**Background**

A cutting-tool supplier packs its small tools by hand and cannot keep up. It needs one automatic packaging cell that puts each tool in its plastic pack, closes the pack and puts a printed label on it. One cell is built in a year.

A closed pack is 28 mm across and 88 mm long and consists of two halves, a body and a lid, that snap together. With its tool it weighs about 0.1 kg. The halves arrive loose in sacks. Tools are up to 12 mm in diameter and 60 mm long. Labels are 50 by 26 mm, on rolls with a 76 mm core.

**Goals**

- Pack at least 500 tools an hour, two shifts a day, with one operator.
- Keep the tools' cutting edges from touching one another.
- Let the operator refill halves and tools while the cell runs. Sacks are tipped in no higher than 900 mm above the floor.
- Let leftover halves be emptied out without tools when the pack colour changes.
- Keep failed packs apart from good ones.
- Deliver good packs to the next bench at 880 mm above the floor.

**Constraints**

- Floor space: 4.5 by 8 m, with doors shut.
- Mass: at most 3.5 t, on a plain concrete floor without foundations.
- Supply: 230 V three-phase, 32 A, with a running draw of at most 9 kW; air at 0.55 MPa.
- Safety distances to ISO 13857. Opening any access door stops the motion.
- Selling price: about 600,000 euros.
- The maker is a special-machine builder with machining, welding, fabrication, assembly and controls departments. Job shops nearby offer cutting, casting, moulding, printing, grinding, gear cutting and coating, and the usual automation distributors deliver from stock.

# The design

**What 500 packs an hour means**

1. **Time per pack.** 3600 / 500 gives 7.2 s. In that time a body, a tool and a lid are placed and a finished pack is taken away. I allow 5.6 s for one transfer with its return: 2.9 s of travel, 2.3 s of lifting and lowering, and 0.4 s for the jaws. One arm doing all four would need 22 s, so each transfer gets its own arm.

**How the work meets in the middle**

2. **A dial carries the packs.** Nine stations are needed: check for an empty nest, body, seat, tool, press, lid, label, inspect, unload. A straight line at the same 373 mm pitch is 3.0 m long and needs a return track for its nests. A dial with 12 nests at 720 mm radius returns them by itself, on one bought indexer.

3. **Torque to index.** Dial and nests weigh about 71 kg. Even with all of it at the rim, 71 x 0.74² = 39 kg m². Turning 30° in 1.5 s takes about 0.93 rad/s², or 36 N m, against 250 N m rated.

4. **The rams need support under the rim.** A 25 mm cylinder gives 0.55 x 491 mm² = 270 N. The nests overhang the indexer's flange by 510 mm, where even a solid strip of dial one nest pitch (373 mm) wide would bend about 0.8 mm. A steel anvil therefore stands under each of the four rams, with an adjustable screw set just clear of the turning rim. Dial and press deck are 19.05 mm aluminium tooling plate, bought faced, because these gaps are about 0.5 mm.

5. **Nests.** They are milled from acetal. The pocket is 28.4 by 88.8 mm and 14 mm deep, half the pack's height, with a 2 mm lead-in. A round and a diamond pin locate each nest.

**Getting loose halves to a known place**

6. **Camera-guided belts instead of bowl feeders.** A bowl is tooled for one shape, which is hard to pay for on a single cell. Here a cleated elevator lifts halves from a hopper, a shaker spreads them on a belt under a camera, and an arm picks the ones that lie well. The rest ride a return belt back to the hopper.

7. **Low hopper.** The pick belt runs at 1060 mm. A hopper above it would break the 900 mm limit, so the rim is at 770 mm and a 60° elevator makes up the height. Its gearmotor pulls 14 N m / 0.027 m = 520 N; 10 kg of halves on the slope need 85 N.

8. **Two equal feeders, on opposite sides.** One arm serving both halves would need 11.2 s. The second feeder is the first turned half round the dial's centre, so its drawings and setups serve twice. Body and lid stations lie opposite each other, which leaves the other two sides for tools, labels and unloading.

9. **Emptying.** A gate on a wing screw swings across the return belt and sends everything down a side chute.

**Which arm goes where**

10. **Arms are bought complete, with controllers.** Developing castings, reducers and servo axes for one cell would not fit the price.
 - Feeder arms: the pick point is 501 mm from the base, so a 400 mm SCARA falls short and a 650 mm one is used. It needs 206.5 of its 210 mm stroke at the nest.
 - Outfeed arm: the nest is 365 mm away, so the 400 mm size serves. The middle of the reject bin is 525 mm away, and a chute brings its mouth within reach.
 - Tool arm: the farthest tool is 640 mm away. A 650 mm SCARA would leave 10 mm; a six-axis arm reaches about 715 mm with its hand pointing down.

11. **Arm loads.** At its 6 kg rating a feeder arm holds (0.75 + 0.4 + 6) x 9.81 = 70 N on its vertical axis, against 130 N rated. J1 is estimated to need 123 of its 127 N m peak at that load, still to be tested; our packs weigh 0.1 kg. At the foot, 127 N m over four M10 screws at 92 mm radius asks 0.35 kN of friction from each.

12. **Lines to the grippers.** On the three SCARA arms, air and signal lines run down the hollow quill, so they stay close to the axis as it turns. On the tool arm they pass outside the wrist.

**Sharp tools, changed while running**

13. **Trays in two drawers.** Tools fed in bulk would chip one another. Each acetal tray has 52 separate pockets, 20 mm apart across the tools. While the arm empties one tray, the other drawer is unlocked and refilled.

**Closing the pack**

14. **Print, peel, tamp.** A print engine feeds each label over a peel edge. A vacuum pad takes it, presses it on the lid and pushes the lid shut; it meets the closed pack after 14.3 of its 20 mm stroke. Whether its 270 N snaps every lid home is to be tested.

**Standing on a plain floor, behind a guard**

15. **Bases.** They are welded mainly from 76.2 mm square steel tube with a 6.35 mm wall. About 3 t on 26 main levelling feet averages 1.1 kN each. Even five times that on one 80 mm foot is only 1.1 N/mm², where plain concrete bears over 10, so no foundation is needed. Each feeder base is screwed and dowelled to the table, which holds camera and nests in one frame.

16. **Guard.** It is 40 mm aluminium profile with polycarbonate panes, sawn and routed to size without fixtures. All ten doors have locking switches. The outfeed runs through a 901 mm tunnel, beyond the 850 mm an arm can reach. It is 64.2 mm wide inside, so the arm turns packs lengthwise. An open drawer leaves a slot of 19.6 mm at most.

17. **Power.** The second cabinet is fed from the first, so the cell has one 32 A supply point. Drives and print engine go through two contactors in series; arm controllers stay powered and stop by their safe inputs.

**Making it once**

- Frames: tube sawn, plates laser-cut, MIG welded, painted. The table plates are plasma-cut, then drilled.
- Hoppers, chutes and guides: 1.9 mm stainless, laser-cut, with folds at an inside radius of one thickness; hoppers are TIG welded.
- Belts: seven conveyors share one design of rollers, bearing cheeks and 6002 bearings. Beds are sawn from profile.
- Dial and deck: laser-cut, then drilled and reamed in a jig. The second dowel sits in a radial slot, which forgives 0.6 mm either way.
- Gripper adapters: turned, with a milled slot.
- Outfeed belt guard: printed in ASA, which needs no mould.

**Assembly and service**

1. Weld and level the table; fit plates, indexer, anvils, dial, nests, deck, presses, pack camera and the label tamp.
2. Turn the loaded dial once round, then set and lock the anvil screws.
3. Dock the feeder bases; fit belts, elevators, cameras and cabinets.
4. Fit grippers to the SCARA arms on the bench, then bolt all arms to their risers.
5. Place the labeller. Erect the guard wall by wall, tightening each before the next post covers its screws.
6. Fit drawers, reject bin, lights, pendant and outfeed; run cables and air; teach the arms.

**Check against the brief**

- 500 an hour: planned 6.1 s, or 590 an hour; to be tested.
- Two shifts, one operator: to be tested. A tray lasts only 52 x 6.1 s = 5.3 minutes, as the drawers are small, and meanwhile the operator must fill 52 pockets and tend the hoppers. Whether that takes larger trays or spare ones filled beforehand has to be worked out.
- Edges apart: met, one tool per pocket.
- Refilling while running: met for tools. While a hopper's lid is open, the arm lives on the halves already on its pick belt; whether they last is to be tested. A new label roll stops the cell.
- Sack height: met, 772 mm.
- Emptying without tools: the gate needs none; whether the last halves leave the hopper is to be tested.
- Failed packs apart: a separate bin is provided. The press and jaw switches tell nothing of the finished pack or its label, so a camera on the press deck looks slantwise at the free station between label and unloading. It checks label and lid seam, though the seam only on the side toward the dial's centre, and has failures sent to the bin, at the cost of one more camera to buy and set up. Sorting is to be tested, and with it whether the camera spots a lid not quite snapped.
- Delivery at 880 mm: met, with the roller's axis at 853 mm and the belt's top 27 mm over it. The arm uses 199 of its 200 mm stroke, so its riser height must be held closely.
- Floor space: met, 3.88 by 6.96 m over stop buttons and hopper rims.
- Mass: about 3 t by estimate; to be weighed.
- Supply: voltage and air met. Nameplates add up to more than 10 kVA, so the 9 kW running draw is to be tested. Whether each phase stays within 32 A has to be worked out from how the loads are shared among the three.
- ISO 13857: missed at the hoppers, where moving cleats lie within arm's reach of the open rim; they need an interlocked lid that stops only the belts it lays open, as a grid wide enough for 88 mm halves would let an arm through too. How the lid closes round the return belt, which reaches in over the rim, has to be worked out. Missed also where each pick belt enters the guard: a 36 mm high slot over the belt lies only about 570 mm from the arm's pick point, not 850 mm. Under the belt, where about 70 mm would be open, a welded plate leaves 8 mm over it and up to 18 mm at either side. The reject chute can likewise be reached through the bin's tunnel. Slot and chute need longer tunnels or interlocked covers; which of them has to be worked out, as 280 mm more tunnel at a pick belt would hide about half the shaker's tray. The frames under table and feeders and the hopper ends of the return belts are also open, and the guard clears the floor by 180 mm, at the front door by 175 mm, as more than 180 mm would let a body through; all of these need a risk assessment. The frames must get screwed panels, and the return belts' ends fixed covers that leave the gate and its wing screw within reach; the gaps that remain have to be worked out to ISO 13857, and the panels will slow cleaning. Reaching over the guard is open too: it is 2100 mm high without a roof, and the feeder arms stand 166 mm from its wall and rise above 1600 mm. The distance over the top has to be worked out, and the guard raised or roofed where it falls short.
- Doors stop motion: provided on all ten for drives, arms, air and print engine; to be tested. The engine is fed from behind the two contactors, as its platen would otherwise stay powered, and has to restart after each door opening.
- Price: not costed; parts and hours must be added up against the 600,000 euros before release. Bought arms, twin feeders and tool-free processes serve it.

Other weak spots: the arms can reach the guard, and the feeder arms' fingers the pick belt, so safe zones and taught depths must prevent both. Some halves may bounce over the cross chute's 110 mm wall, which must be made higher if trials show it. The arms' foot patterns must be checked against the supplier's drawings before the risers are drilled.

I have yet to draw the lids, tunnels, panels and covers that ISO 13857 still asks for; the model that follows is without them. I will not release it until hoppers, pick belts, bin tunnel, frames, return belts and the guard's open top are properly guarded.

design.py (build123d, millimetres) builds the pieces and their assembly, and ends with product, the parts list, where each made piece names the folder of its shop programs. Part 1 of 5:

FILE: design.py
"""Tool packaging cell: a twelve-nest dial, two flexible feeders, three SCARA arms, a six-axis tool loader with two tray drawers, a labeller and an outfeed in a clear guard."""

import functools
import math
from collections import defaultdict, namedtuple
from contextlib import contextmanager

from build123d import *


# Plan. The origin is the guard post between the labeller's bay and the first feeder; the second feeder is the first, turned half round CENTRE.
CENTRE = (680, 925)

# Guard
PROFILE, SLOT, SLOT_DEPTH, LIP, CORE = 40, 8.2, 12.3, 4.3, 6.8  # 40-series T-slot profile, slot 8, core for M8
GUARD_H, GUARD_GAP, POST_END = 2100, 180, 60
SILL, WAIST, HATCH = 936, 1000, 1328  # the feeder guard's underside; middles of the table's waist rail and the feeder's front rail
KNEE, KNEE_ACROSS = 25, 58  # from a slotted face of a 45 degree post to its middle, and to its far corner
PANE_T, PANE_GAP, PANE_PLAY, DOOR_GAP, DOOR_SWING = 6, 3, 2, 5, 90
HINGE_OUT = 30  # hinge pin from the middle of the wall
BAY_X, BAY_MID, DOOR_POST_X = -1115, 570, -195
HOOD_W, HOOD_FRONT, HATCH_X = 880, -1000, 250  # the feeder's upper guard
CORNER_XS, CORNER_CUT = (1570, 1470), 400  # the cut corner of the first and the second half
TOOL_BAY_X, TOOL_BAY_Y, TOOL_DOOR_X = 2475, 1500, 1555
DRAWER_RAILS = (960, 1062)  # under and over the tray drawers
BEAM_X = 1270

# Welded bases
TUBE, DEEP, TUBE_WALL, TUBE_R = 76.2, 152.4, 6.35, 9
PAD_T, FOOT_LIFT = 19.05, 90  # foot pads, and their underside over the floor
FRAME_Z = FOOT_LIFT + PAD_T
TABLE_Z, TABLE_T, TABLE_LOW = 760, 19.05, 233
TABLE_LEG, WING_LEGS = (98, 63), ((1560, 170), (1830, 530), (1830, 865))  # legs of one half of the table
BASE_X, BASE_Y, BASE_TOP = (90, 790), (-1305, -15), 936
BASE_MID = (BASE_Y[1] - (BASE_X[1] - BASE_X[0]) - TUBE / 2, -450)  # the middle legs; behind the left one the rails are as long as the cross rails
CROSS_YS = (-372, -1020)
OUTRIGGER_X, OUTRIGGER_Y, OUTRIGGER_TIE = 253, -1912, -1790
MAST, MAST_TOP, STAY_X, CAMERA_X = (150, -690), 2165, 765, 570

# Belts
ROLLER_D, BELT_T, BELT_W, BED_W, BED_H = 50.8, 1.6, 190, 200, 48
BELT_TOP = ROLLER_D / 2 + BELT_T
CHEEK_T, CHEEK_L, CHEEK_H = 11, 100, 54  # the bearing plates at each end of a bed
JOURNAL, BEARING_D, BEARING_W = 15, 32, 9  # bearing 6002
PRESS_FIT, SLIP_FIT, CROWN = 0.02, 0.02, 0.8  # interference of keys and dowels; play of hubs and outer rings; a drive roller's middle over its ends
PIN, DIAMOND_D, DIAMOND_LAND, DIAMOND_W = (8, 20), 7.92, 1.5, 6  # in its reamed hole the diamond pin takes up 0.23 either way in the distance to the round one
PIN_FLOAT = 0.6  # what a slot over the second of two round dowels takes up either way
END_FLOAT = 0.5  # behind each outer ring, for the scatter of the bed's width
LANE_X, TRAY_X, PICK_X, RETURN_X = 505, 520, 535, 283
HEAD, INCLINE, ELEVATOR_L, CLEAT_H, CLEAT_PITCH = (-1490, 1165), 60, 1160, 22, 80
PICK_Y, PICK_Z, PICK_L = -1080, 1033, 730
RETURN_Y, RETURN_Z, RETURN_L = -215, 803, 1830
OUTFEED_END, OUTFEED_Z, OUTFEED_L, OUTFEED_LEGS = (-1040, 2500), 853, 1400, (270, 900)
SHEET_T, EDGE_BREAK = 1.9, 0.3  # 14 gauge; cut edges that a hand meets are broken by this much
RIM_Z, RIM_X, RIM_FRONT, RIM_SIDE = 770, (65, 725), -2545, (-2130, -2170)
COWL_AT, COWL_R = (40, 60), 135  # the elevator's hood, from the head shaft

# Dial
DIAL_D, DIAL_T, DIAL_Z, NESTS, NEST_R, NEST_H = 1480, 19.05, 1020, 12, 720, 30
DECK_D, DECK_Z = 1300, 1085
# It indexes clockwise: 120 probe the empty nest, 60 lay in the pack's body, 30 seat it, 0 lay in the tool, 300 press it home, 240 lay on the lid, 210 close and label, 180 inspect, 150 unload.
PRESS_ANGLES, TAMP_ANGLE, PRESS_STROKE, TAMP_STROKE = (30, 120, 300), 210, 100, 20
PACK_D, PACK_L, TOOL_D, TOOL_L = 28, 88, 12, 60

# Arms
# The arms can reach the guard within their ranges; their controllers' safe zones keep them off it
Scara = namedtuple("Scara", "payload reach links stroke quill bore grams ranges speeds")  # as sold; links: inner and outer; ranges and speeds: from J1 on
LONG = Scara(6, 650, (350, 300), 210, 20, 12, 30000, (148, 150), (440, 700, 2000, 2500))
SHORT = Scara(3, 400, (225, 175), 200, 16, 10, 19000, (142, 145), (720, 780, 1800, 3000))
J4_RANGE = 720
J1_STOP, OVERTRAVEL, BUMPER_T = 150, 3, 3  # the buffers stand beyond the controller's limits
ARM_FOOT, ARM_BOLTS, ARM_FOOT_T, ARM_BASE_H, ARM_TAIL = 160, 130, 20, 220, 165
SHOULDER_R, SHOULDER_H, ELBOW_R, ELBOW_H = 62, 64, 56, 52
TRAY_Z, TRAY_H, REAR_R, NOSE_R = 66, 20, 68, 58  # the outer link, over the inner link's underside
COVER_H, COVER_DRAFT, SKIRT_Z, SCOOP_Z = 185, 0.05, 95, 108
QUILL_D, JAW_STROKE, PILOT_PLAY = LONG.quill, 6, 0.03
FEEDER_ARM, FEEDER_RISER, FEEDER_POSES = (166, -91), 222, ((-90, -82), (-147, 51))
TABLE_RISER, OUTFEED_ARM, OUTFEED_FACING, OUTFEED_POSE = 225, (-290, 1400), 20, (2, 110)
TOOL_ARM, TOOL_FACING, TOOL_POSE = (1890, 630), 90, (65, 0, 0, 0, -90, 0)

# Pendant
PENDANT_REACH, PENDANT_ANGLE, PENDANT_BOX, PENDANT_Z = 625, -43, (470, 250, 470), 1262

STEEL, STAINLESS, ALLOY, EXTRUDED, ACETAL = "mild steel S235", "stainless steel 304", "aluminium 6061-T6", "aluminium 6063-T6", "acetal (POM)"
TOOLING_PLATE = "aluminium tooling plate"  # cast, and sold faced on both sides
GREY, LIGHT, YELLOW, BLACK = "#54585b paint", "#c4c7c8 paint", "#f5cf0a paint", "#1c1c1e paint"
X, Y, Z = Vector(1, 0, 0), Vector(0, 1, 0), Vector(0, 0, 1)
CUT = Mode.SUBTRACT


# ---------------------------------------------------------------- Features

def block(x0, x1, y0, y1, z0, z1, r=0, mode=Mode.ADD):
    """A block between its faces, with its upright edges rounded by r."""
    with BuildSketch(Plane.XY.offset(z0)) as plan:
        with Locations(((x0 + x1) / 2, (y0 + y1) / 2)):
            RectangleRounded(x1 - x0, y1 - y0, r) if r else Rectangle(x1 - x0, y1 - y0)
    extrude(plan.sketch, z1 - z0, mode=mode)


def rod(d, start, length, way=Z, mode=Mode.ADD):
    with Locations(Plane(origin=start, z_dir=way)):
        Cylinder(d / 2, length, align=(Align.CENTER, Align.CENTER, Align.MIN), mode=mode)


def outline(points, plane=Plane.XY):
    """A closed sketch through points (u, v), or (u, v, corner radius)."""
    with BuildSketch(plane) as sketch:
        with BuildLine():
            Polyline([p[:2] for p in points], close=True)
        make_face()
        for u, v, r in (p for p in points if len(p) == 3):
            fillet(sketch.vertices().sort_by_distance((u, v, 0))[0], r)
    return sketch.sketch


def prism(points, height, plane=Plane.XY, mode=Mode.ADD):
    extrude(outline(points, plane), height, dir=plane.z_dir, mode=mode)


def turned(profile, mode=Mode.ADD):
    """A half section (diameter, z), revolved about Z."""
    revolve(outline([(d / 2, z) for d, z in profile], Plane.XZ), Axis.Z, mode=mode)


def egg(x0, r0, x1, r1, z=0):
    """The sketch round two circles on the X axis."""
    s = (r0 - r1) / (x1 - x0)
    c = math.sqrt(1 - s * s)
    with BuildSketch(Plane.XY.offset(z)) as sketch:
        with BuildLine():
            rear = ThreePointArc((x0 + r0 * s, r0 * c), (x0 - r0, 0), (x0 + r0 * s, -r0 * c))
            nose = ThreePointArc((x1 + r1 * s, -r1 * c), (x1 + r1, 0), (x1 + r1 * s, r1 * c))
            Line(rear @ 1, nose @ 0)
            Line(nose @ 1, rear @ 0)
        make_face()
    return sketch.sketch


def pin_slot_ends(at):
    return [tuple(Vector(at) + Vector(at).normalized() * s)[:2] for s in (-PIN_FLOAT, PIN_FLOAT)]


def pin_slot(d, at, depth):
    """A radial slot, up from z = 0, that slips over a dowel."""
    with BuildSketch() as slot:
        SlotCenterPoint(at, pin_slot_ends(at)[1], d + SLIP_FIT)
    extrude(slot.sketch, depth, mode=CUT)


def grid(xs, ys, z):
    return [(x, y, z) for x in xs for y in ys]


def square(side, z):
    return grid((-side / 2, side / 2), (-side / 2, side / 2), z)


def polar(r, angle):
    return r * math.cos(math.radians(angle)), r * math.sin(math.radians(angle))


def ring(d, count, z, start=0):
    return [(*polar(d / 2, start + 360 * k / count), z) for k in range(count)]


def spun(points, angle):
    c, s = polar(1, angle)
    return [(u * c - v * s, u * s + v * c) for u, v in points]


def seat(origin, x=X, z=Z):
    return Plane(origin=origin, x_dir=x, z_dir=z).location


Flange = namedtuple("Flange", "start end length angle radius", defaults=(90, None))
FLANGES = defaultdict(list)


def flange(t, start, end, length, angle=90, radius=None):
    """Folds a flange up from the edge start to end of a sheet that lies on z = 0, left of that edge; length is its straight part."""
    radius = radius or t
    along = Vector(*end) - Vector(*start)
    section = Plane(origin=start, x_dir=along.cross(Z), z_dir=-along)
    arc = lambda r, a: (r * math.sin(math.radians(a)), radius + t - r * math.cos(math.radians(a)))
    with BuildSketch(section) as sketch:
        with BuildLine():
            outer = ThreePointArc(*(arc(radius + t, a) for a in (0, angle / 2, angle)))
            inner = ThreePointArc(*(arc(radius, a) for a in (0, angle / 2, angle)))
            leg = Vector(*polar(length, angle))
            Polyline(outer @ 1, outer @ 1 + leg, inner @ 1 + leg, inner @ 1)
            Line(inner @ 0, outer @ 0)
        make_face()
    extrude(sketch.sketch, along.length, dir=along.normalized())
    FLANGES[BUILDING[-1]].append(Flange(start, end, length, angle, radius))


def tray(length, width, height, t, sides="nsew"):
    """A folded tray of these outside sizes about the origin, with walls to the sides named (north is +Y)."""
    x0, x1 = -length / 2 + 2 * t * ("w" in sides), length / 2 - 2 * t * ("e" in sides)
    y0, y1 = -width / 2 + 2 * t * ("s" in sides), width / 2 - 2 * t * ("n" in sides)
    w, e, s, n = (t * (side in sides) for side in "wesn")  # corner reliefs
    block(x0, x1, y0, y1, 0, t)
    edges = {"s": ((x0 + w, y0), (x1 - e, y0)), "n": ((x1 - e, y1), (x0 + w, y1)), "e": ((x1, y0 + s), (x1, y1 - n)), "w": ((x0, y1 - n), (x0, y0 + s))}
    for side in sides:
        flange(t, *edges[side], height - 2 * t)


# ---------------------------------------------------------------- Parts list
# Screw holes are hole series: each screw of the assembly gives the pieces that it joins their clearance, counterbored and tapped holes.
# Screws in the arms' feet, grippers, belts, shakers and dial go in with medium-strength thread locker, which is not drawn

Bore = namedtuple("Bore", "at way d depth thread reamed")  # thread: the tapped length, 0 in a plain hole
PITCH = {3: 0.5, 4: 0.7, 5: 0.8, 6: 1, 8: 1.25, 10: 1.5, 12: 1.75, 16: 2, 20: 1.5}
CLEARANCE = {3: 3.4, 4: 4.5, 5: 5.5, 6: 6.6, 8: 9, 10: 11, 12: 13.5}
COUNTERBORE = {3: 6.5, 4: 8, 5: 9.5, 6: 11, 8: 14, 10: 17.5}
PIECES, MAKERS, PLACES, HOLES, BUILDING = {}, {}, defaultdict(list), defaultdict(dict), []


def listed(title, entry):
    """Puts a piece on the parts list. A title with {} is a family, with a member for each set of sizes that is asked for."""
    def decorate(function):
        def name(*sizes):
            label = title.format(*(round(s) if isinstance(s, float) else s for s in sizes))
            if label not in MAKERS:
                MAKERS[label] = functools.partial(make, *sizes)
                PIECES[label] = {k: v(*sizes) if callable(v) else v.format(*sizes) if isinstance(v, str) else v for k, v in entry.items() if v is not None}
                if "bought" not in entry:
                    PIECES[label]["folder"] = label.lower().replace(" ", "_")
            return label

        @functools.cache
        def make(*sizes):
            BUILDING.append(name(*sizes))
            blank = function(*sizes)
            with BuildPart() as piece:
                add(blank)
                drills = [drill_shape(hole) for hole in HOLES[BUILDING[-1]].values()]
                if drills:
                    add(drills, mode=CUT)
            piece.part.label = BUILDING.pop()
            return piece.part

        make.name = name
        return make
    return decorate


def made(title, material, finish, **more):
    return listed(title, {"material": material, "finish": finish, **more})


def bought(title, sold_as, finish=None, grams=None, material=None, **more):
    return listed(title, {"bought": sold_as, "finish": finish, "grams": grams, "material": material, **more})


def drill_shape(hole):
    """A hole's body; a reamed hole and a deep gallery end in their drill's point."""
    mouth, stepped = Plane(origin=hole.at, z_dir=hole.way), 0 < hole.thread < hole.depth
    d = tap_drill(hole.d) if stepped else hole.d
    body = Solid.make_cylinder(d / 2, hole.depth, mouth)
    if hole.reamed or stepped and hole.depth > 2 * hole.thread:
        body = body.fuse(Solid.make_cone(d / 2, 0, 0.3 * d, mouth.offset(hole.depth)))
    return body.fuse(Solid.make_cylinder(hole.d / 2, hole.thread, mouth)) if stepped else body


def tap_drill(d):
    return round(d - PITCH[d] + 0.01, 1)


def shape_of(name):
    return MAKERS[name]()


def copies(name):
    return [place * shape_of(name) for place in PLACES[name]]


def parts_list():
    pieces = {name: dict(PIECES[name]) for name in PLACES}
    for name, entry in pieces.items():
        tapped = [{"male": False, "d": h.d, "pitch": PITCH[h.d], "from": h.at, "to": numbers(Vector(h.at) + Vector(h.way) * h.thread)} for h in HOLES[name].values() if h.thread]
        if tapped:
            entry["threads"] = entry.get("threads", []) + tapped
    return pieces


def stud(d, z0, z1, pitch=None):
    return [{"male": True, "d": d, "pitch": pitch or PITCH[d], "from": [0, 0, z0], "to": [0, 0, z1]}]


# ---------------------------------------------------------------- Sub-assemblies

BODIES = defaultdict(list, frame=[])
ORDER, JOINS, JOINTS, STOPS, COUPLES, DRIVES, TOOLS, CABLES = ([] for _ in range(8))


def numbers(vector, digits=4):
    return [round(v, digits) + 0 for v in vector]


def place_of(copy):
    name, _, number = copy.rpartition("-")
    return PLACES[name][int(number) - 1]


class Unit:
    """A sub-assembly's own frame. What is put in it gets its place, its body and its step in the order of assembly."""

    def __init__(self, place=Location(), body="frame"):
        self.place, self.body = place, body

    steps, groups = [ORDER], []

    def at(self, place=Location(), body=None):
        return Unit(self.place * place, body or self.body)

    def point(self, p):
        return (self.place * Pos(*p)).position

    def way(self, v):
        return (self.point(v) - self.place.position).normalized()

    def step(self, names, way, travel, **more):
        move = {"path": [numbers(self.way(v) * v.length) for v in way]} if isinstance(way, list) else {"from": numbers(self.way(way), 6), "travel": travel}
        Unit.steps[-1].append({"put": names, **move, **more})

    def put(self, piece, place=Location(), way=Z, travel=60, **joins):
        """Fits a copy of piece (a make_ function, or one with its sizes), which comes from way; with way None it comes with the copy before it."""
        name = piece[0].name(*piece[1:]) if isinstance(piece, tuple) else piece.name()
        PLACES[name].append(self.place * place)
        copy = f"{name}-{len(PLACES[name])}"
        BODIES[self.body].append(copy)
        if way is None:
            Unit.steps[-1][-1]["put"].append(copy)
        else:
            self.step([copy], way, travel)
        for kind, others in joins.items():
            JOINS.extend([copy, other, kind] for other in ([others] if isinstance(others, str) else others))
        return copy

    def put_all(self, piece, places, way=Z, travel=60, **joins):
        return [self.put(piece, p if isinstance(p, Location) else Pos(*p), None if k else way, travel, **joins) for k, p in enumerate(places)]

    @contextmanager
    def aside(self, name, way=Z, travel=100):
        """What is put inside is built on the bench, and then comes as one."""
        Unit.groups.append(name)
        name = f"{name} {Unit.groups.count(name)}"
        Unit.steps.append([])
        yield
        steps = Unit.steps.pop()
        Unit.steps[-1].append({"group": name, "steps": steps})
        self.step(["@" + name], way, travel)

    def drill(self, copy, p, way, d, depth, thread=0, reamed=False):
        own = Unit(place_of(copy).inverse() * self.place)
        hole = Bore(tuple(numbers(own.point(p), 7)), tuple(numbers(own.way(way), 9)), d, depth, thread, reamed)
        HOLES[copy.rpartition("-")[0]].setdefault((*numbers(Vector(hole.at) + Vector(hole.way) * (depth / 2) + Vector(0.003, 0.003, 0.003), 1), *numbers(map(abs, hole.way), 2), d), hole)

    def screws(self, kind, d, length, points, way, through, into, wall=None, sunk=0, travel=None):
        """Screws that come from way with their heads at points, pass through [(copy, thickness), ...] and hold in into: a blind tapped hole,
        or one through a wall. A copy None is a gap, or a piece that has its hole. With sunk, the heads lie so deep in counterbores; with travel, they go in one by one."""
        way = Vector(way).normalized()
        for p in map(Vector, points):
            if sunk:
                self.drill(through[0][0], p, -way, COUNTERBORE[d], sunk)
            grip = 0
            for copy, thickness in through:
                if copy:
                    self.drill(copy, p - way * grip, -way, CLEARANCE[d], thickness)
                grip += thickness
            if into:
                thread = wall or math.ceil(length + sunk - grip + 1.5 * PITCH[d])
                self.drill(into, p - way * grip, -way, d, wall or thread + math.ceil(2 * PITCH[d]), thread)
        places = [Plane(origin=Vector(p) - way * sunk, z_dir=way).location for p in points]
        for batch in ([place] for place in places) if travel else [places]:
            self.put_all((kind, d, length), batch, way, travel or length + sunk + 2)

    def dowels(self, d, length, points, into, depth, sunk=None):
        """Pins, pressed down by half their length or by sunk into reamed holes of this depth."""
        for p in points:
            self.drill(into, p, -Z, d - PRESS_FIT, depth, reamed=True)
        self.put_all((make_dowel, d, length), [Vector(p) - Z * (sunk or length / 2) for p in points], Z, length + 5, press=into)

    def locating_pins(self, points, into, depth):
        """A round and a diamond pin; the diamond's lands look across the line between them."""
        first, second = map(Vector, points)
        self.dowels(*PIN, [first], into, depth)
        self.drill(into, second, -Z, PIN[0] - PRESS_FIT, depth, reamed=True)
        self.put(make_diamond_pin, seat(second, second - first), Z, PIN[1] + 5, press=into)

    def dowel_holes(self, d, points, copy, depth):
        """The reamed holes by which a copy slips down over its pins."""
        for p in points:
            self.drill(copy, p, Z, d + SLIP_FIT, depth, reamed=True)

    def slot_screws(self, points, way, along, copy, thickness, sunk=0, d=6):
        """Screws a copy of that thickness to hammer nuts, which go in ahead of it, in a profile's slot that runs along, or out from the origin."""
        steps = Unit.steps[-1]
        k = next(k for k, step in enumerate(steps) if copy in step.get("put", ()))
        later, steps[k:] = steps[k:], []
        for p in points:
            under_lip = Vector(p) - way * (thickness + LIP)
            self.put((make_hammer_nut, d), seat(under_lip, along or (p[0], p[1], 0), way), way, 20)
            steps[-1]["turn"] = {"at": numbers(self.point(under_lip)), "axis": numbers(self.way(way), 6), "angle": 90}
        steps.extend(later)
        length = max(n for n in (12, 16, 22) if n < thickness - sunk + SLOT_DEPTH)
        self.screws(make_button_screw, d, length, points, way, [(copy, thickness)], None, sunk=sunk)

    def joint(self, name, kind, at, axis, place=Location(), **more):
        """A joint on this unit's body; gives the unit of the body that it moves."""
        JOINTS.append({"name": name, "type": kind, "on": self.body, "moves": name, "at": numbers(self.point(at)), "axis": numbers(self.way(axis), 6), **more})
        return self.at(place, name)

    def via(self, *points):
        """Points of a cable on this unit's body: a place, or a place and a direction."""
        return [(self.body, self.point(p[:3]), self.way(p[3]) if len(p) > 3 else None) for p in points]


def cable(d, finish, *runs):
    points = [p for run in runs for p in run]
    through = []
    for k, (body, p, way) in enumerate(points):
        before, after = p - points[max(k - 1, 0)][1], points[min(k + 1, len(points) - 1)][1] - p
        through.append([body, numbers(p, 2), numbers(way or (before * before.length + after * after.length).normalized())])
    CABLES.append({"d": d, "finish": finish, "through": through})


def drive(joint, by, rated, peak, speed, brake=False, **more):
    DRIVES.append({"joint": joint.body, "by": by, "rated": rated, "peak": peak, "speed": speed, "brake": brake, **more})


def belted(follower, driver, pulleys, belt):
    COUPLES.append({"follows": follower.body, "drive": driver.body, "between": pulleys, "belt": belt})


def stop(joint, at, *between):
    STOPS.append({"joint": joint.body, "at": at, "between": list(between)})


CELL = Unit()
MIDDLE = CELL.at(Pos(*CENTRE))
HALVES = [CELL, MIDDLE.at(Rot(0, 0, 180) * Pos(-CENTRE[0], -CENTRE[1]))]


# ---------------------------------------------------------------- Standard parts

def hexagon(across, z0, z1, mode=Mode.ADD):
    prism([polar(across / math.sqrt(3), 60 * k) for k in range(6)], z1 - z0, Plane.XY.offset(z0), mode)


@bought("Cap screw M{}x{}", "ISO4762 M{}x{}", "blackened steel")
def make_cap_screw(d, length):
    head, key = {3: (5.5, 2.5), 4: (7, 3), 5: (8.5, 4), 6: (10, 5), 8: (13, 6), 10: (16, 8), 12: (18, 10)}[d]
    with BuildPart() as p:
        turned([(0, -length), (d, -length), (d, 0), (head, 0), (head, d), (0, d)])
        hexagon(key, 0.45 * d, d, CUT)
    return p.part


@bought("Button screw M{}x{}", "ISO7380 M{}x{}")
def make_button_screw(d, length):
    head, key = {4: (7.6, 2.5), 5: (9.5, 3), 6: (10.5, 4), 8: (14, 5)}[d]
    with BuildPart() as p:
        turned([(0, -length), (d, -length), (d, 0), (head, 0), (head, 0.15 * d), (0.8 * d, 0.55 * d), (0, 0.55 * d)])
        hexagon(key, 0.2 * d, d, CUT)
    return p.part


@bought("Set screw M{}x{}", "ISO4026 M{}x{}", "blackened steel")
def make_set_screw(d, length):
    with BuildPart() as p:
        turned([(0, -length), (0.76 * d, -length), (d, 0.12 * d - length), (d, 0), (0, 0)])
        hexagon(d / 2, -0.45 * d, 0, CUT)
    return p.part


@bought("Dowel {}x{}", "ISO2338 {}x{}")
def make_dowel(d, length):
    with BuildPart() as p:
        turned([(0, 0), (0.9 * d, 0), (d, 0.2 * d), (d, length - 0.2 * d), (0.9 * d, length), (0, length)])
    return p.part


@bought("Diamond pin", f"hardened diamond locating pin {PIN[0]} x {PIN[1]}, press-fit shank, head {DIAMOND_D} over its lands", "steel", 6, "steel")
def make_diamond_pin():
    d, h = PIN[0], PIN[1] / 2
    side = [(DIAMOND_LAND / 2, -DIAMOND_D / 2), (DIAMOND_W / 2, 0), (DIAMOND_LAND / 2, DIAMOND_D / 2)]
    with BuildPart() as p:
        turned([(0, 0), (DIAMOND_D, 0), (DIAMOND_D, h - 3), (DIAMOND_D - 1.6, h), (0, h)])
        prism(side + spun(side, 180), h, mode=Mode.INTERSECT)
        turned([(0, -h), (0.9 * d, -h), (d, 0.2 * d - h), (d, 0), (0, 0)])
    return p.part


@bought("Nut M{}", "ISO4032 M{}")
def make_nut(d):
    across, height = {4: (7, 3.2), 5: (8, 4.7)}[d]
    with BuildPart() as p:
        hexagon(across, 0, height)
        rod(d, (0, 0, 0), height, mode=CUT)
    return p.part


@bought("Hammer nut M{}", "hammer nut M{} for slot 8", "zinc steel", 3, "steel", threads=lambda d: [{"male": False, "d": d, "pitch": PITCH[d], "from": [0, 0, 1.5], "to": [0, 0, -4.5]}])
def make_hammer_nut(d):
    with BuildPart() as p:
        turned([(d, 1.5), (7.8, 1.5), (7.8, 0), (15.5, 0), (15.5, -4.5), (d, -4.5)])
        block(-4, 4, -9, 9, -5, 2, mode=Mode.INTERSECT)
    return p.part


@bought("Levelling foot", "levelling foot M16 x 100 with lock nut, base 80", "stainless steel", 450, "steel", threads=stud(16, 130, FOOT_LIFT))
def make_levelling_foot():
    with BuildPart() as p:
        turned([(0, 0), (80, 0), (80, 6), (34, 20), (16, 24), (16, 130), (0, 130)])
        hexagon(24, 22, 36)
        hexagon(24, FOOT_LIFT - 14.8, FOOT_LIFT)  # its lock nut, drawn in one with it as set
    return p.part


@bought("Stud foot {} at {}", "levelling foot M8 x 80 with lock nut, base {}", "stainless steel", lambda base, _: 1.5 * base + 5, "steel", threads=lambda _, level: stud(8, 84, level))
def make_stud_foot(base, level):
    with BuildPart() as p:
        turned([(0, 0), (base, 0), (base, 4), (14, base / 5), (8, base / 5), (8, 84), (0, 84)])
        hexagon(13, 16, 22)
        hexagon(13, level - 6.8, level)  # its lock nut, drawn in one with it as set
    return p.part


@bought("Air union", "push-in bulkhead union M8 for 4 mm tube, with sealing ring", "brass", 7, "brass", threads=stud(8, 0, -12))
def make_air_union():
    with BuildPart() as p:
        turned([(2.5, -2), (4.1, -2), (4.1, -12), (8, -12), (8, 0), (11, 0), (11, 12), (8, 15), (4.1, 15), (4.1, 4), (2.5, 4)])
    return p.part


@bought("Sensor socket", "keyed panel socket M8, 4 poles, with its plug", "black plastic", 6, "PA6", threads=stud(8, 0, -8))
def make_sensor_socket():
    with BuildPart() as p:
        turned([(0, -8), (8, -8), (8, 0), (11, 0), (11, 14), (6, 26), (0, 26)])
    return p.part


@made("Spacer {}x{}x{}", ALLOY, "aluminium")
def make_spacer(size, screw, length):
    d, bore = round(size / 3.175) * 3.175, CLEARANCE[screw]  # the nearest inch bar
    with BuildPart() as p:
        turned([(bore, 0), (d - 0.6, 0), (d, 0.3), (d, length - 0.3), (d - 0.6, length), (bore, length)])
    return p.part


def lock_hub(unit, hub, key, radius, z):
    """A set screw through a hub of this radius, down on the shaft's key."""
    unit.drill(hub, (radius, 0, z), -X, 4, radius - key, radius - key)
    unit.screws(make_set_screw, 4, 4, [(key + 4, 0, z)], X, [], None, travel=radius - key + 2)


def fit_threaded(unit, piece, at, way, into, d, wall):
    unit.drill(into, at, -way, d, wall, wall)
    return unit.put(piece, Plane(origin=at, z_dir=way).location, way, 12)


# ---------------------------------------------------------------- Grippers

GRIPPER = "parallel gripper: a pneumatic cylinder of bore 12 for each jaw, with a check valve that keeps the grip and two jaw switches"
QUILL_END, GRIPPER_Z, TOOL_Z, ADAPTER_WALL = -72, -98, -184, 9


def adapter_body(size):
    """It slips over the quill of an arm of this size, up to a shoulder."""
    bore, hub = size.quill + 0.04, size.quill + 2 * ADAPTER_WALL
    floor, top = QUILL_END - GRIPPER_Z, 52
    with BuildPart() as p:
        turned([(12, 0), (56, 0), (57, 0.5), (57, 6), (hub, 6), (hub, top - 0.5), (hub - 1, top), (bore + 1, top), (bore, top - 0.5), (bore, floor), (12, floor)])
        pin_slot(*HAND_SLOT)
    return p.part


@made("Tool adapter", ALLOY, "aluminium")
def make_tool_adapter():
    return adapter_body(LONG)


@made("Outfeed tool adapter", ALLOY, "aluminium")
def make_outfeed_tool_adapter():
    return adapter_body(SHORT)


@bought("Gripper body", GRIPPER, "aluminium", 170, "aluminium")
def make_gripper_body():
    with BuildPart() as p:
        block(-34, 34, -18, 18, -32, 0, r=3)
        for side in (-1, 1):
            block(*sorted((side * (9 - JAW_STROKE), side * 23)), -10.03, 10.03, -32, -21.97, mode=CUT)
            block(*sorted((side * (9 - JAW_STROKE), side * 23)), -13.03, 13.03, -27.03, -21.97, mode=CUT)
        block(-23, 23, -8.03, 8.03, -22, -11.97, mode=CUT)
    return p.part


@bought("Gripper jaw", GRIPPER, "steel", 25, "steel")
def make_gripper_jaw():
    with BuildPart() as p:
        block(9, 23, -10, 10, -46, -22)
        block(9, 23, -13, 13, -27, -22)
        prism([(9, -22), (23, -22), (23, -12), (-8, -12), (-8, -20), (9, -20)], 7.5, Plane.XZ.offset(0.5))
    return p.part


FINGER_L, FINGER_OUT, FINGER_W, TIP_L, TIP_T = GRIPPER_Z - 34 - TOOL_Z, 29, 22, 24, 3
WINDOW_D, WINDOW_Z, PORT_Z, SOCKET_X, HAND_DOWELS = 11, 16, -6, -12, ring(47, 2, 0, 30)  # the lines leave the adapter by its window, for the gripper's sides
HAND_SLOT = (5, HAND_DOWELS[1], 6)  # dowel, place, depth


@made("Finger {}", ALLOY, "#c8742a paint")
def make_finger(grips):
    """Its thin tip meets a part of this width at half of the jaw's stroke; the tool's pair opens inside a pack."""
    pad, neck = FINGER_OUT - (grips + JAW_STROKE) / 2, FINGER_L - TIP_L
    with BuildPart() as p:
        prism([(0, 0), (neck - 3, 0), (neck, pad - TIP_T, 5), (FINGER_L - 2, pad - TIP_T), (FINGER_L, pad - TIP_T + 1), (FINGER_L, pad), (neck - 8, pad), (neck - 12, 6, 5), (0, 6)], FINGER_W)
    return p.part


def fit_gripper(quill, name, payload, grips, size=LONG):
    hand, hub = quill.at(Pos(0, 0, GRIPPER_Z)), size.quill / 2 + ADAPTER_WALL
    jaws = [hand.joint(f"{name} {which}", "slide", (side * 16, 0, -26), -X * side, Rot(0, 0, 90 - 90 * side), range=[0, JAW_STROKE]) for which, side in (("jaw 1", 1), ("jaw 2", -1))]
    with hand.aside("gripper", -Z, 40):
        body = hand.put(make_gripper_body)
        slides = [jaw.put(make_gripper_jaw, way=None) for jaw in jaws]
        hand.dowels(5, 10, HAND_DOWELS, body, 6)
        adapter = hand.put(make_tool_adapter if size == LONG else make_outfeed_tool_adapter)
        hand.dowel_holes(5, HAND_DOWELS[:1], adapter, 6)
        hand.drill(adapter, (0, hub, WINDOW_Z), -Y, WINDOW_D, 2 * hub)
        hand.screws(make_cap_screw, 4, 14, ring(47, 2, 6), Z, [(adapter, 6)], body)
        for side in (-1, 1):
            fit_threaded(hand, make_air_union, (0, side * 18, PORT_Z), Y * side, body, 8, 13)
        fit_threaded(hand, make_sensor_socket, (SOCKET_X, 18, PORT_Z), Y, body, 8, 9)
        for jaw, slide in zip(jaws, slides):
            finger = jaw.put((make_finger, grips), seat((FINGER_OUT, -FINGER_W / 2, -34), -Z, Y), X)
            jaw.screws(make_cap_screw, 4, 14, grid([FINGER_OUT], (-5, 5), -40), X, [(finger, 6)], slide)
            drive(jaw, [body, slide], 45, 50, 60)
            for end in (0, JAW_STROKE):
                stop(jaw, end, slide, body)
    quill.screws(make_set_screw, 6, 10, [(hub, 0, QUILL_END + z) for z in (7, 18)], X, [], adapter, 11)
    TOOLS.append({"on": adapter, "at": numbers(quill.point((0, 0, TOOL_Z + 12))), "payload_kg": payload})  # the arm's rating; its fingers are sized for packs and tools of 0.1 kg


# ---------------------------------------------------------------- SCARA arms
# Bought complete and tested, each with its controller and connection cables; the cell adds riser, air unions, signal socket and gripper.
# They are drawn link by link from outside, and the maker's motors, reducers, brake and harness count in the links' masses

SCARA = "SCARA robot arm SR-{0.payload}iA, {0.payload} kg, reach {0.reach}, stroke {0.stroke}, with a servo motor, reducer and absolute encoder in each joint and a brake on J3"
SCARA_DRIVES = ((50, 127), (25, 73), (130, 390), (3.4, 10))  # rated, peak; the short arm has smaller drives, but shares the long arm's figures
TAIL_H, TAIL_W, DRAFT, PANEL_T, HATCH_Z = 195, 104, 0.02, 4.76, 105
CONNECTOR_PLATE = seat((-ARM_TAIL, 0, HATCH_Z), -Y, -X)
POWER_AT, SIGNAL_AT, UNIONS_AT = (-15, -34), (21, -24), ((12, -52), (26, -52))  # on the connector plate
POWER_FLANGE, POWER_FLANGE_T, POWER_BOLTS, POWER_NECK = 38.1, 3.5, 29.4, 28.6  # MIL-DTL-5015, shell 20
ARM_DOWELS = [(35, 70, 0), (-35, -70, 0)]
J1_JOURNAL, J2_JOURNAL, LINK_GAP = 86, 72, 2
WAIST_W, LINK_EDGE, CAP_D, CAP_BOLTS, BUFFER_D, BUFFER_L = 90, 6, 84, 72, 20, 38
BUFFER_X = round((TAIL_W + BUFFER_D) / 2 / math.sin(math.radians(J1_STOP)))  # it meets the side of the base's tail, before the link can meet the conduit
ELBOW_BOSS, COVER_SEAM, ROOF_Z, OUTLET_X = TRAY_Z - ELBOW_H - LINK_GAP, 0.5, COVER_H + PANEL_T, 34
CONDUIT_X, BOOTS = (-130, -14), (130, 40)  # on the base and on the cover
NUT_D, NUT_LOW, NUT_SEAT, NUT_HIGH, COLLAR_H = 44, -24, -12, SCOOP_Z + 4, 12
BUTTON_HEAD = (7.6, 2.2)


def scara_part(title, finish, share, material="aluminium"):
    return bought(title, SCARA, finish, lambda size: round(share * size.grams), material)


def trunnion(d, start, way, mode=Mode.ADD):
    """A joint's collared journal, or with CUT its bearing."""
    play = 0.06 * (mode == CUT)
    rod(d + play, start, 20 + play, way, mode)
    rod(d + 8 + play, Vector(start) + way * (8 - play / 2), 8 + play, way, mode)


def screw_heads(d, height, points, way):
    """The heads of the arm maker's own cover screws."""
    with BuildPart() as head:
        turned([(0, -1), (d, -1), (d, height - 1), (d - 2, height), (0, height)])
        hexagon(0.4 * d, 0.4 * height, height, CUT)
    with Locations([Plane(origin=at, z_dir=way).location for at in points]):
        add(head.part)


def conduit_boot(length, at):
    ribs = [p for k in range(length // 10 - 2) for p in ((34 - k / 2, 22 + 10 * k), (34 - k / 2, 26 + 10 * k), (25, 28 + 10 * k), (25, 30 + 10 * k))]
    with BuildPart() as boot:
        turned([(0, 0), (34, 0), (34, 16), (25, 20), *ribs, (22.4, length), (22.4, 6), (0, 6)])
    with Locations(at):
        add(boot.part)


def drafted(x0, x1, width, z0, z1, r):
    """A rounded block of this plan at z1, which grows by its draft toward z0."""
    sections = []
    for z, grow in ((z0, DRAFT * (z1 - z0)), (z1, 0)):
        with BuildSketch(Plane.XY.offset(z)) as section:
            with Locations(((x0 + x1) / 2, 0)):
                RectangleRounded(x1 - x0 + 2 * grow, width + 2 * grow, r + grow)
        sections.append(section.sketch)
    loft(sections, ruled=True)


@scara_part("Arm base {0.reach}", BLACK, 0.43)
def make_arm_base(size):
    column = 2 * SHOULDER_R
    with BuildPart() as p:
        turned([(0, 0), (column + 2 * DRAFT * ARM_BASE_H, 0), (column, ARM_BASE_H), (0, ARM_BASE_H)])
        drafted(-ARM_FOOT / 2, ARM_FOOT / 2, ARM_FOOT, 0, ARM_FOOT_T, 10)
        fillet([e for e in p.edges().filter_by(GeomType.CIRCLE) if e.radius > SHOULDER_R and abs(e.center().Z - ARM_FOOT_T) < 0.1], 4)
        drafted(-ARM_TAIL - 1.5, -20, TAIL_W, 0, TAIL_H, 8)
        block(-200, -ARM_TAIL, -70, 70, 0, TAIL_H, mode=CUT)
        prism([(x, y, 5) for x, y in ((-50, -80), (50, -80), (50, 80), (-50, 80))], PANEL_T, Plane(CONNECTOR_PLATE))
        screw_heads(*BUTTON_HEAD, [Unit(CONNECTOR_PLATE).point(at) for at in grid((-43, 43), (-72, 72), PANEL_T)], -X)
        conduit_boot(BOOTS[0], (CONDUIT_X[0], 0, TAIL_H))
        trunnion(J1_JOURNAL, (0, 0, ARM_BASE_H + LINK_GAP), -Z, CUT)
    return p.part


@scara_part("Arm connector {0.reach}", "zinc steel", 0.003, "zinc")
def make_arm_connector(size):
    """The keyed signal socket, with the plug of its connection cable."""
    with BuildPart() as p:
        turned([(0, 0), (30, 0), (30, 16), (26, 18), (26, 36), (15, 40), (0, 40)])
    return p.part


@scara_part("Power connector {0.reach}", "zinc steel", 0.004)
def make_power_connector(size):
    """The keyed power socket, with the plug of its connection cable."""
    h = POWER_FLANGE / 2
    with BuildPart() as p:
        block(-h, h, -h, h, 0, POWER_FLANGE_T, r=4)
        turned([(0, 0), (POWER_NECK, 0), (POWER_NECK, 10), (34, 10), (34, 28), (29, 30), (29, 46), (18, 52), (0, 52)])
        screw_heads(5.5, 3, square(POWER_BOLTS, POWER_FLANGE_T), Z)
    return p.part


@scara_part("Stop buffer {0.reach}", "black rubber", 0.003, "steel")
def make_stop_buffer(size):  # a urethane-covered pin
    with BuildPart() as p:
        rod(BUFFER_D, (0, 0, 0), BUFFER_L)
        hexagon(8, BUFFER_L - 6, BUFFER_L, CUT)
    return p.part


@scara_part("Inner link {0.links[0]}", YELLOW, 0.165)
def make_inner_link(size):
    length, h = size.links[0], WAIST_W / 2
    with BuildPart() as p:
        with BuildSketch() as plan:
            Circle(SHOULDER_R)
            with Locations((length, 0)):
                Circle(ELBOW_R)
            Rectangle(length, WAIST_W, align=(Align.MIN, Align.CENTER))
            fillet([v for v in plan.vertices() if abs(abs(v.Y) - h) < 0.01], 40)
        extrude(amount=SHOULDER_H)
        prism([(-70, SHOULDER_H), (SHOULDER_R, SHOULDER_H, 150), (length * 0.66, ELBOW_H, 150), (length + 70, ELBOW_H), (length + 70, 80), (-70, 80)], 160, Plane.XZ.offset(-80), CUT)
        fillet([e for e in p.edges() if e.bounding_box().min.Z > ELBOW_H - 1 and e.bounding_box().size.X > 0.01], LINK_EDGE)
        for at, way in ((Vector(0, 0, SHOULDER_H - 1), Z), (Vector(length, 0, 2), -Z)):  # the joints' caps, each in its recess
            rod(CAP_D + 0.6, at, 2, way, CUT)
            rod(CAP_D, at, SHEET_T, way)
            screw_heads(*BUTTON_HEAD, [at + way * SHEET_T + bolt for bolt in ring(CAP_BOLTS, 4, 0, 45)], way)
        for x0, x1 in ((64, BUFFER_X - 11), (BUFFER_X + 11, length - 60)):  # hollow underneath, each side of the buffer's rib
            block(x0, x1, 7 - h, h - 7, 0, ELBOW_H - 8, r=12, mode=CUT)
        trunnion(J1_JOURNAL, (0, 0, 0), -Z)
        trunnion(J2_JOURNAL, (length, 0, ELBOW_H + LINK_GAP), -Z, CUT)
    return p.part


@scara_part("Outer link {0.links[1]}", YELLOW, 0.11)
def make_outer_link(size):
    length = size.links[1]
    with BuildPart() as p:
        extrude(egg(0, REAR_R, length, NOSE_R), TRAY_H, dir=Z)
        extrude(egg(0, REAR_R - 3, length, NOSE_R - 3, TRAY_H), COVER_SEAM, dir=Z)
        rod(2 * ELBOW_R, (0, 0, 0), ELBOW_BOSS, -Z)
        trunnion(J2_JOURNAL, (0, 0, -ELBOW_BOSS), -Z)
        rod(76, (length, 0, 0), 20, -Z)
        rod(NUT_D + 0.06, (length, 0, NUT_LOW), NUT_HIGH - NUT_LOW, mode=CUT)
        trunnion(NUT_D, (length, 0, NUT_SEAT), Z, CUT)
    return p.part


@scara_part("Arm cover {0.links[1]}", "#f5cf0a plastic", 0.225, "ABS")
def make_arm_cover(size):
    """A drafted skirt under a hood that falls toward the nose, in one with the J2 to J4 motors under it."""
    length, rise = size.links[1], COVER_H - SKIRT_Z
    crown = round(length / 3) + 14
    sections = [egg(0, REAR_R - lean, length, NOSE_R - lean, z) for z in (TRAY_H + COVER_SEAM, SKIRT_Z) for lean in [COVER_DRAFT * (z - TRAY_H)]]
    for u in (0.25, 0.5, 0.7, 0.83, 0.92, 1):  # shares of the hood's rise
        lean = COVER_DRAFT * (SKIRT_Z + u * rise - TRAY_H)
        sections.append(egg(0, REAR_R - lean - 12 * u ** 7, length - (length - crown) * (0.62 * u + 0.38 * u ** 3), NOSE_R - lean - 7 * u ** 10, SKIRT_Z + u * rise))
    with BuildPart() as p:
        loft(sections[:2], ruled=True)
        loft(sections[1:])
        with Locations((length, 0, SCOOP_Z)):  # the scoop round the quill
            Cone(26, 44, 90, align=(Align.CENTER, Align.CENTER, Align.MIN), mode=CUT)
        fillet(p.faces().filter_by(GeomType.CONE).sort_by(Axis.Z)[-1].edges().filter_by(GeomType.BSPLINE), 5)
        rod(NUT_D + 2, (length, 0, 0), SCOOP_Z, mode=CUT)
        block(OUTLET_X - 6, OUTLET_X + 6, -20, 20, COVER_H - 10, COVER_H, r=5, mode=CUT)  # under the air and signal outlets
        for x, way in ((-REAR_R, -X), (length + NOSE_R, X)):
            screw_heads(*BUTTON_HEAD, [(x, 0, TRAY_H + 6)], way)
    return p.part


@scara_part("Top panel {0.reach}", BLACK, 0.005)
def make_top_panel(size):
    with BuildPart() as p:
        extrude(egg(0, 46, 42, 43), PANEL_T, dir=Z)
        screw_heads(7, 4, [(-10, -37, PANEL_T), (10, 37, PANEL_T)], Z)
        conduit_boot(BOOTS[1], (CONDUIT_X[1], 0, PANEL_T))
    return p.part


def spline_tracks(size, width, z0, z1, mode):
    r = size.quill / 2
    for k in range(3):
        prism(spun([(r - 1, -width / 2), (r + 1, -width / 2), (r + 1, width / 2), (r - 1, width / 2)], 60 + 120 * k), z1 - z0, Plane.XY.offset(z0), mode)


def bumper_zs(size):
    return NUT_LOW - OVERTRAVEL - BUMPER_T, NUT_HIGH + size.stroke + OVERTRAVEL


def quill_top(size):
    return bumper_zs(size)[1] + BUMPER_T + COLLAR_H + 5


@scara_part("Spline nut {0.reach}", "blackened steel", 0.03, "steel")
def make_spline_nut(size):  # the screw nut above it is drawn in one with it
    with BuildPart() as p:
        rod(NUT_D, (0, 0, NUT_LOW), NUT_HIGH - NUT_LOW)
        trunnion(NUT_D, (0, 0, NUT_SEAT), Z)
        rod(size.quill + 0.06, (0, 0, NUT_LOW), NUT_HIGH - NUT_LOW, mode=CUT)
        spline_tracks(size, 3, NUT_LOW, NUT_HIGH, Mode.ADD)
    return p.part


@scara_part("Quill {0.reach}", "chrome", 0.025, "steel")
def make_quill(size):
    d, top, (low, high) = size.quill, quill_top(size), bumper_zs(size)
    with BuildPart() as p:
        turned([(0, QUILL_END), (d - 1, QUILL_END), (d, QUILL_END + 0.5), (d, top - 0.5), (d - 1, top), (0, top)])
        spline_tracks(size, 3.1, QUILL_END, top, CUT)
        block(d / 2 - 1, d / 2 + 1, -6, 6, QUILL_END, low, mode=CUT)  # the flat for the adapter's set screws
        for z in (low - COLLAR_H, high + BUMPER_T):  # the stop collars
            turned([(0, z), (37, z), (38, z + 0.5), (38, z + COLLAR_H - 0.5), (37, z + COLLAR_H), (0, z + COLLAR_H)])
        rod(size.bore, (0, 0, QUILL_END), top - QUILL_END, mode=CUT)
    return p.part


@scara_part("Quill bumper {0.reach}", "black rubber", 0.0001, "TPU")
def make_quill_bumper(size):
    with BuildPart() as p:
        turned([(size.quill + 0.2, 0), (36, 0), (36, BUMPER_T), (size.quill + 0.2, BUMPER_T)])
    return p.part


Arm = namedtuple("Arm", "name base size pose")

def fit_arm(base, name, size, j1, j2, grips, plate):
    """An arm on its riser's plate, in the pose j1, j2 with the quill raised."""
    (first, second), (swing, fold), ends = size.links, size.ranges, [-OVERTRAVEL, size.stroke + OVERTRAVEL]
    inner = base.joint(f"{name} J1", "hinge", (0, 0, ARM_BASE_H), Z, Pos(0, 0, ARM_BASE_H + LINK_GAP) * Rot(0, 0, j1), range=[-swing - j1, swing - j1])
    outer = inner.joint(f"{name} J2", "hinge", (first, 0, ELBOW_H), Z, Pos(first, 0, TRAY_Z) * Rot(0, 0, j2), range=[-fold - j2, fold - j2])
    roll = outer.at(Pos(second, 0)).joint(f"{name} J4", "hinge", (0, 0, 0), Z, range=[-J4_RANGE, J4_RANGE])
    quill = roll.joint(f"{name} J3", "slide", (0, 0, 0), -Z, range=ends)
    rear = base.at(CONNECTOR_PLATE)

    base.locating_pins(ARM_DOWELS, plate, 13)
    with base.aside("arm", Z, 100):
        casting = base.put((make_arm_base, size))
        comes_with = lambda unit, piece, place=Location(): unit.put((piece, size), place, None)
        comes_with(rear, make_power_connector, Pos(*POWER_AT, PANEL_T))
        comes_with(rear, make_arm_connector, Pos(*SIGNAL_AT, PANEL_T))
        link, frame = comes_with(inner, make_inner_link), comes_with(outer, make_outer_link)
        comes_with(inner, make_stop_buffer, seat((BUFFER_X, 0, 0), X, -Z))
        comes_with(outer, make_arm_cover)
        panel = comes_with(outer, make_top_panel, Pos(0, 0, COVER_H))
        nut, shaft = comes_with(roll, make_spline_nut), comes_with(quill, make_quill)
        for z, end in zip(bumper_zs(size), ends):
            stop(quill, end, comes_with(quill, make_quill_bumper, Pos(0, 0, z)), nut)
        axes = ((inner, [casting, link]), (outer, [link, frame]), (quill, [nut, shaft]), (roll, [frame, nut]))
        for (joint, by), ratings, speed in zip(axes, SCARA_DRIVES, size.speeds):
            drive(joint, by, *ratings, speed, joint is quill)

        for at in UNIONS_AT:
            fit_threaded(rear, make_air_union, (*at, PANEL_T), Z, casting, 8, 13)
        for p in grid([OUTLET_X], (-14, 0, 14), ROOF_Z):
            fit_threaded(outer, make_air_union if p[1] else make_sensor_socket, p, Z, panel, 8, PANEL_T)
        fit_gripper(quill, name, size.payload, grips, size)
    base.dowel_holes(8, ARM_DOWELS, casting, 13)
    base.screws(make_cap_screw, 10, 35, square(ARM_BOLTS, ARM_FOOT_T), Z, [(casting, ARM_FOOT_T)], plate, PAD_T, travel=170)
    wire_arm(base, inner, outer, quill, size)
    return Arm(name, base, size, (j1, j2))


# ---------------------------------------------------------------- Tool loader
# A six-axis arm, bought complete. Each link has its own frame on its joint; at zero the upper arm stands upright and the forearm points along X.

LOADER = "six-axis robot arm, 7 kg, reach 717, with a brake servo motor, reducer and absolute encoder in each joint"
PEDESTAL_H, PEDESTAL_TAIL, SHOULDER_AT, UPPER_ARM, ELBOW_RISE, FOREARM, ROLL_X, WRIST = 165, 120, (50, 330), 330, 35, 335, 90, 80
FORK, FORK_OUT, WRIST_FORK, WRIST_OUT, SEAM = 51, 86, 29, 48, 0.5  # half widths inside and outside the forks; the gap between two links
LOADER_RANGES = ((-170, 170), (-100, 145), (-70, 205), (-190, 190), (-125, 125), (-360, 360))
LOADER_DRIVES = ((80, 200, 450), (110, 280, 380), (55, 140, 520), (16.6, 40, 550), (16.6, 40, 545), (9.4, 22, 1000))  # rated, peak, speed
TOOL_FLANGE, TOOL_BOLTS, TOOL_PILOT, WRIST_STUB_L, STUB_FLAT = 40, 31.5, 20, 44, 26  # ISO 9409-1-31.5-4-M5
STUB_SLOT = (5, (-TOOL_BOLTS / 2, 0, 0), -8)  # dowel, place, depth; the pilot alone centres the stub


def loader_link(title, finish, grams):
    return bought("Loader " + title, LOADER, finish, grams, "aluminium")


def side_cheek(x0, r0, x1, r1, inner, outer):
    """One side of a fork, from z = inner to outer, with a screwed cover outside."""
    with BuildPart() as p:
        extrude(egg(x0, r0, x1, r1, inner), outer - inner, dir=Z)
        fillet(p.faces().sort_by(Axis.Z)[-1].edges(), 8)
        extrude(egg(x0, r0 - 10, x1, r1 - 10, outer), 6, dir=Z)
        fillet(p.faces().sort_by(Axis.Z)[-1].edges(), 4)
        for x, r in ((x0, r0), ((x0 + x1) / 2, (r0 + r1) / 2), (x1, r1)):
            for at in grid([x], (20 - r, r - 20), outer + 6):
                rod(7, at, 2)
    return p.part


def fork(*sizes):
    for turn in (-90, 90):
        add(side_cheek(*sizes), rotation=(turn, 0, 0))


def barrel(x, z, r, half_width):
    with BuildPart() as p:
        rod(2 * r, (x, -half_width, z), 2 * half_width, Y)
        fillet(p.edges().filter_by(GeomType.CIRCLE), 5)
    return p.part


def flowing(plane, rows):
    """A body through rounded sections on a plane: how far along, the middle's offset, both sizes and the corner radius."""
    sections = []
    for along, offset, a, b, r in rows:
        with BuildSketch(plane.offset(along)) as section:
            with Locations(offset):
                RectangleRounded(a, b, r)
        sections.append(section.sketch)
    loft(sections)


@loader_link("base", "#4a4c50 paint", 6500)
def make_loader_base():
    with BuildPart() as p:
        block(-95, 95, -95, 95, 0, ARM_FOOT_T, r=14)
        turned([(0, 0), (156, 0), (150, PEDESTAL_H - 30), (156, PEDESTAL_H - 20), (156, PEDESTAL_H), (0, PEDESTAL_H)])
        block(-PEDESTAL_TAIL, 0, -48, 48, ARM_FOOT_T, PEDESTAL_H - 35, r=8)
        trunnion(90, (0, 0, PEDESTAL_H + SEAM), -Z, CUT)
    return p.part


@loader_link("turret", YELLOW, 5500)
def make_loader_turret():
    (x, z), foot = SHOULDER_AT, PEDESTAL_H + SEAM
    with BuildPart() as p:
        turned([(0, foot), (156, foot), (156, foot + 25), (140, foot + 38), (0, foot + 38)])
        flowing(Plane.XY, [(foot + 30, (0, 0), 124, 96, 36), (foot + 90, (14, 0), 112, 92, 28), (z, (x - 4, 0), 108, 86, 20)])
        add(barrel(x, z, 62, FORK - SEAM))
        trunnion(90, (0, 0, foot), -Z)
        for side in (-1, 1):
            trunnion(70, (x, side * (FORK - SEAM), z), Y * side)
    return p.part


@loader_link("upper arm", YELLOW, 6000)
def make_loader_upper_arm():
    with BuildPart() as p:
        fork(0, 62, UPPER_ARM, 52, FORK, FORK_OUT)
        prism([(x, z, 20) for x, z in ((125, -28), (205, -28), (205, 28), (125, 28))], 2 * FORK, Plane.XZ.offset(-FORK))
        for side in (-1, 1):
            for x, d in ((0, 70), (UPPER_ARM, 56)):
                trunnion(d, (x, side * (FORK - SEAM), 0), Y * side, CUT)
    return p.part


@loader_link("elbow", YELLOW, 3300)
def make_loader_elbow():
    with BuildPart() as p:
        flowing(Plane.YZ, [(-72, (0, 30), 66, 76, 26), (-35, (0, 32), 84, 104, 28), (30, (0, 34), 88, 102, 30), (ROLL_X, (0, ELBOW_RISE), 86, 86, 40)])
        add(barrel(0, 0, 50, FORK - SEAM))
        for side in (-1, 1):
            trunnion(56, (0, side * (FORK - SEAM), 0), Y * side)
        trunnion(50, (ROLL_X + SEAM, 0, ELBOW_RISE), -X, CUT)
    return p.part


@loader_link("forearm", YELLOW, 2800)
def make_loader_forearm():
    with BuildPart() as p:
        flowing(Plane.YZ, [(ROLL_X + SEAM, (0, 0), 84, 84, 39), (170, (0, 0), 80, 78, 26), (FOREARM - 88, (0, 0), 76, 70, 16)])
        fork(190, 37, FOREARM, 36, WRIST_FORK, WRIST_OUT)
        block(170, 200, -24, 24, 0, 42, r=5)  # the air and signal outlets
        trunnion(50, (ROLL_X + SEAM, 0, 0), -X)
        for side in (-1, 1):
            trunnion(30, (FOREARM, side * (WRIST_FORK - 4), 0), Y * side, CUT)
    return p.part


@loader_link("wrist", YELLOW, 800)
def make_loader_wrist():
    with BuildPart() as p:
        add(barrel(0, 0, 35, WRIST_FORK - SEAM))
        rod(54, (0, 0, 0), WRIST - 8, X)
        for side in (-1, 1):
            trunnion(30, (0, side * (WRIST_FORK - 4), 0), Y * side)
        trunnion(30, (WRIST - 8 + SEAM, 0, 0), -X, CUT)
    return p.part


@loader_link("flange", "steel", 100)
def make_loader_flange():
    with BuildPart() as p:
        rod(TOOL_FLANGE, (0, 0, 0), 8 - SEAM)
        trunnion(30, (0, 0, 8 - SEAM), Z)
        rod(TOOL_PILOT, (0, 0, 0), 4, mode=CUT)
    return p.part


@made("Wrist stub", STAINLESS, "stainless steel")
def make_wrist_stub():  # it takes the same adapter as the long arms' quills
    pilot, end = TOOL_PILOT - PILOT_PLAY, -WRIST_STUB_L
    with BuildPart() as p:
        turned([(0, end), (QUILL_D - 1, end), (QUILL_D, end + 0.5), (QUILL_D, -8), (41, -8), (42, -7.5), (42, -0.5), (41, 0), (pilot, 0), (pilot, 2.5), (pilot - 1, 3), (0, 3)])
        block(9, 11, -6, 6, end, end + STUB_FLAT, mode=CUT)
        pin_slot(*STUB_SLOT)
    return p.part


def fit_loader(base, name, plate):
    x, z = SHOULDER_AT
    hinges, links = (((0, 0, 0), Z), ((x, 0, z), Y), ((0, 0, UPPER_ARM), -Y), ((0, 0, ELBOW_RISE), X), ((FOREARM, 0, 0), -Y), ((WRIST, 0, 0), X)), [base]
    for k, ((at, axis), (low, high), angle, out) in enumerate(zip(hinges, LOADER_RANGES, TOOL_POSE, (PEDESTAL_H, 0, 0, ROLL_X, 0, -8)), 1):
        links.append(links[-1].joint(f"{name} J{k}", "hinge", Vector(at) + axis * out, axis, Pos(*at) * Rot(*(axis * angle)), range=[low - angle, high - angle]))
    face = links[6].at(seat((0, 0, 0), Y, -X))
    hand = face.at(Pos(0, 0, -WRIST_STUB_L - QUILL_END))
    base.locating_pins(ARM_DOWELS, plate, 13)
    parts = [base.put(make_loader_base, travel=100), links[1].put(make_loader_turret, way=None), links[2].put(make_loader_upper_arm, Rot(0, -90, 0), None), links[3].put(make_loader_elbow, way=None),
             links[4].put(make_loader_forearm, way=None), links[5].put(make_loader_wrist, way=None), face.put(make_loader_flange, way=None)]
    for k, ratings in enumerate(LOADER_DRIVES):
        drive(links[k + 1], parts[k:k + 2], *ratings, True)
    base.dowel_holes(8, ARM_DOWELS, parts[0], 13)
    base.screws(make_cap_screw, 10, 35, square(ARM_BOLTS, ARM_FOOT_T), Z, [(parts[0], ARM_FOOT_T)], plate, PAD_T, travel=100)
    for p in grid([185], (-14, 0, 14), 42):
        fit_threaded(links[4], make_air_union if p[1] else make_sensor_socket, p, Z, parts[4], 8, 13)
    pin, down = [(TOOL_BOLTS / 2, 0, 0)], face.at(seat((0, 0, 0), -X, -Z))
    down.dowels(5, 10, pin, parts[6], 6)
    stub = face.put(make_wrist_stub, way=-Z)
    face.screws(make_cap_screw, 5, 14, ring(TOOL_BOLTS, 4, -8, 45), -Z, [(stub, 8)], parts[6], 8 - SEAM, travel=50)
    fit_gripper(hand, name, 7, TOOL_D)
    wire_loader(links[4], hand)
    return Arm(name, base, None, TOOL_POSE)


# ---------------------------------------------------------------- Guard

def t_slot(face):
    """The slot in a profile's face at x = face, from -y to +y."""
    half = [(face, -SLOT / 2), (face - LIP, -SLOT / 2), (face - LIP, -10), (face - 6.8, -10), (face - SLOT_DEPTH, -4.5)]
    return half + [(x, -y) for x, y in reversed(half)]


def slotted_profile(length):
    h = PROFILE / 2
    prism([p for k in range(4) for p in spun([(h, 2 - h), *t_slot(h), (h, h - 2)], 90 * k)], length)
    rod(CORE, (0, 0, 0), length, mode=CUT)


@made("Guard post {}", EXTRUDED, "aluminium")
def make_guard_post(mark, length):
    with BuildPart() as p:
        slotted_profile(length)
    return p.part


@made("Knee post {}", EXTRUDED, "aluminium")
def make_knee_post(mark, length):
    """Turns the wall by 45 degrees: one slot looks along -X, the other 45 degrees left of +X."""
    h = PROFILE / 2
    face, mitre = [(KNEE, -h), *t_slot(KNEE), (KNEE, h)], h * math.tan(math.radians(22.5))
    with BuildPart() as p:
        prism([*spun(face, 180), (mitre, -h), *spun(face, 45), (-mitre, h)], length)
        rod(CORE, (0, 0, 0), length, mode=CUT)
    return p.part


@made("Rail {}", EXTRUDED, "aluminium")
def make_rail(length):
    with BuildPart() as p:
        slotted_profile(length)
    return p.part


@made("Door stile {}", EXTRUDED, "aluminium")
def make_door_stile(length):
    with BuildPart() as p:
        slotted_profile(length)
    return p.part


@made("Pane {}x{}", "PC", "clear")
def make_pane(width, height):
    with BuildPart() as p:
        block(-width / 2, width / 2, -height / 2, height / 2, 0, PANE_T, r=3)
    return p.part


@made("{} pane", "PC", "clear")
def make_notched_pane(which, width, height, notch):
    """It is cut round what passes through the wall; notch: its corners from left to right, from the pane's middle."""
    w, h = width / 2, height / 2
    with BuildPart() as p:
        prism([(-w, -h, 3), (notch[0][0], -h), *((x, y, 3) for x, y in notch), (notch[-1][0], -h), (w, -h, 3), (w, h, 3), (-w, h, 3)], PANE_T)
    return p.part
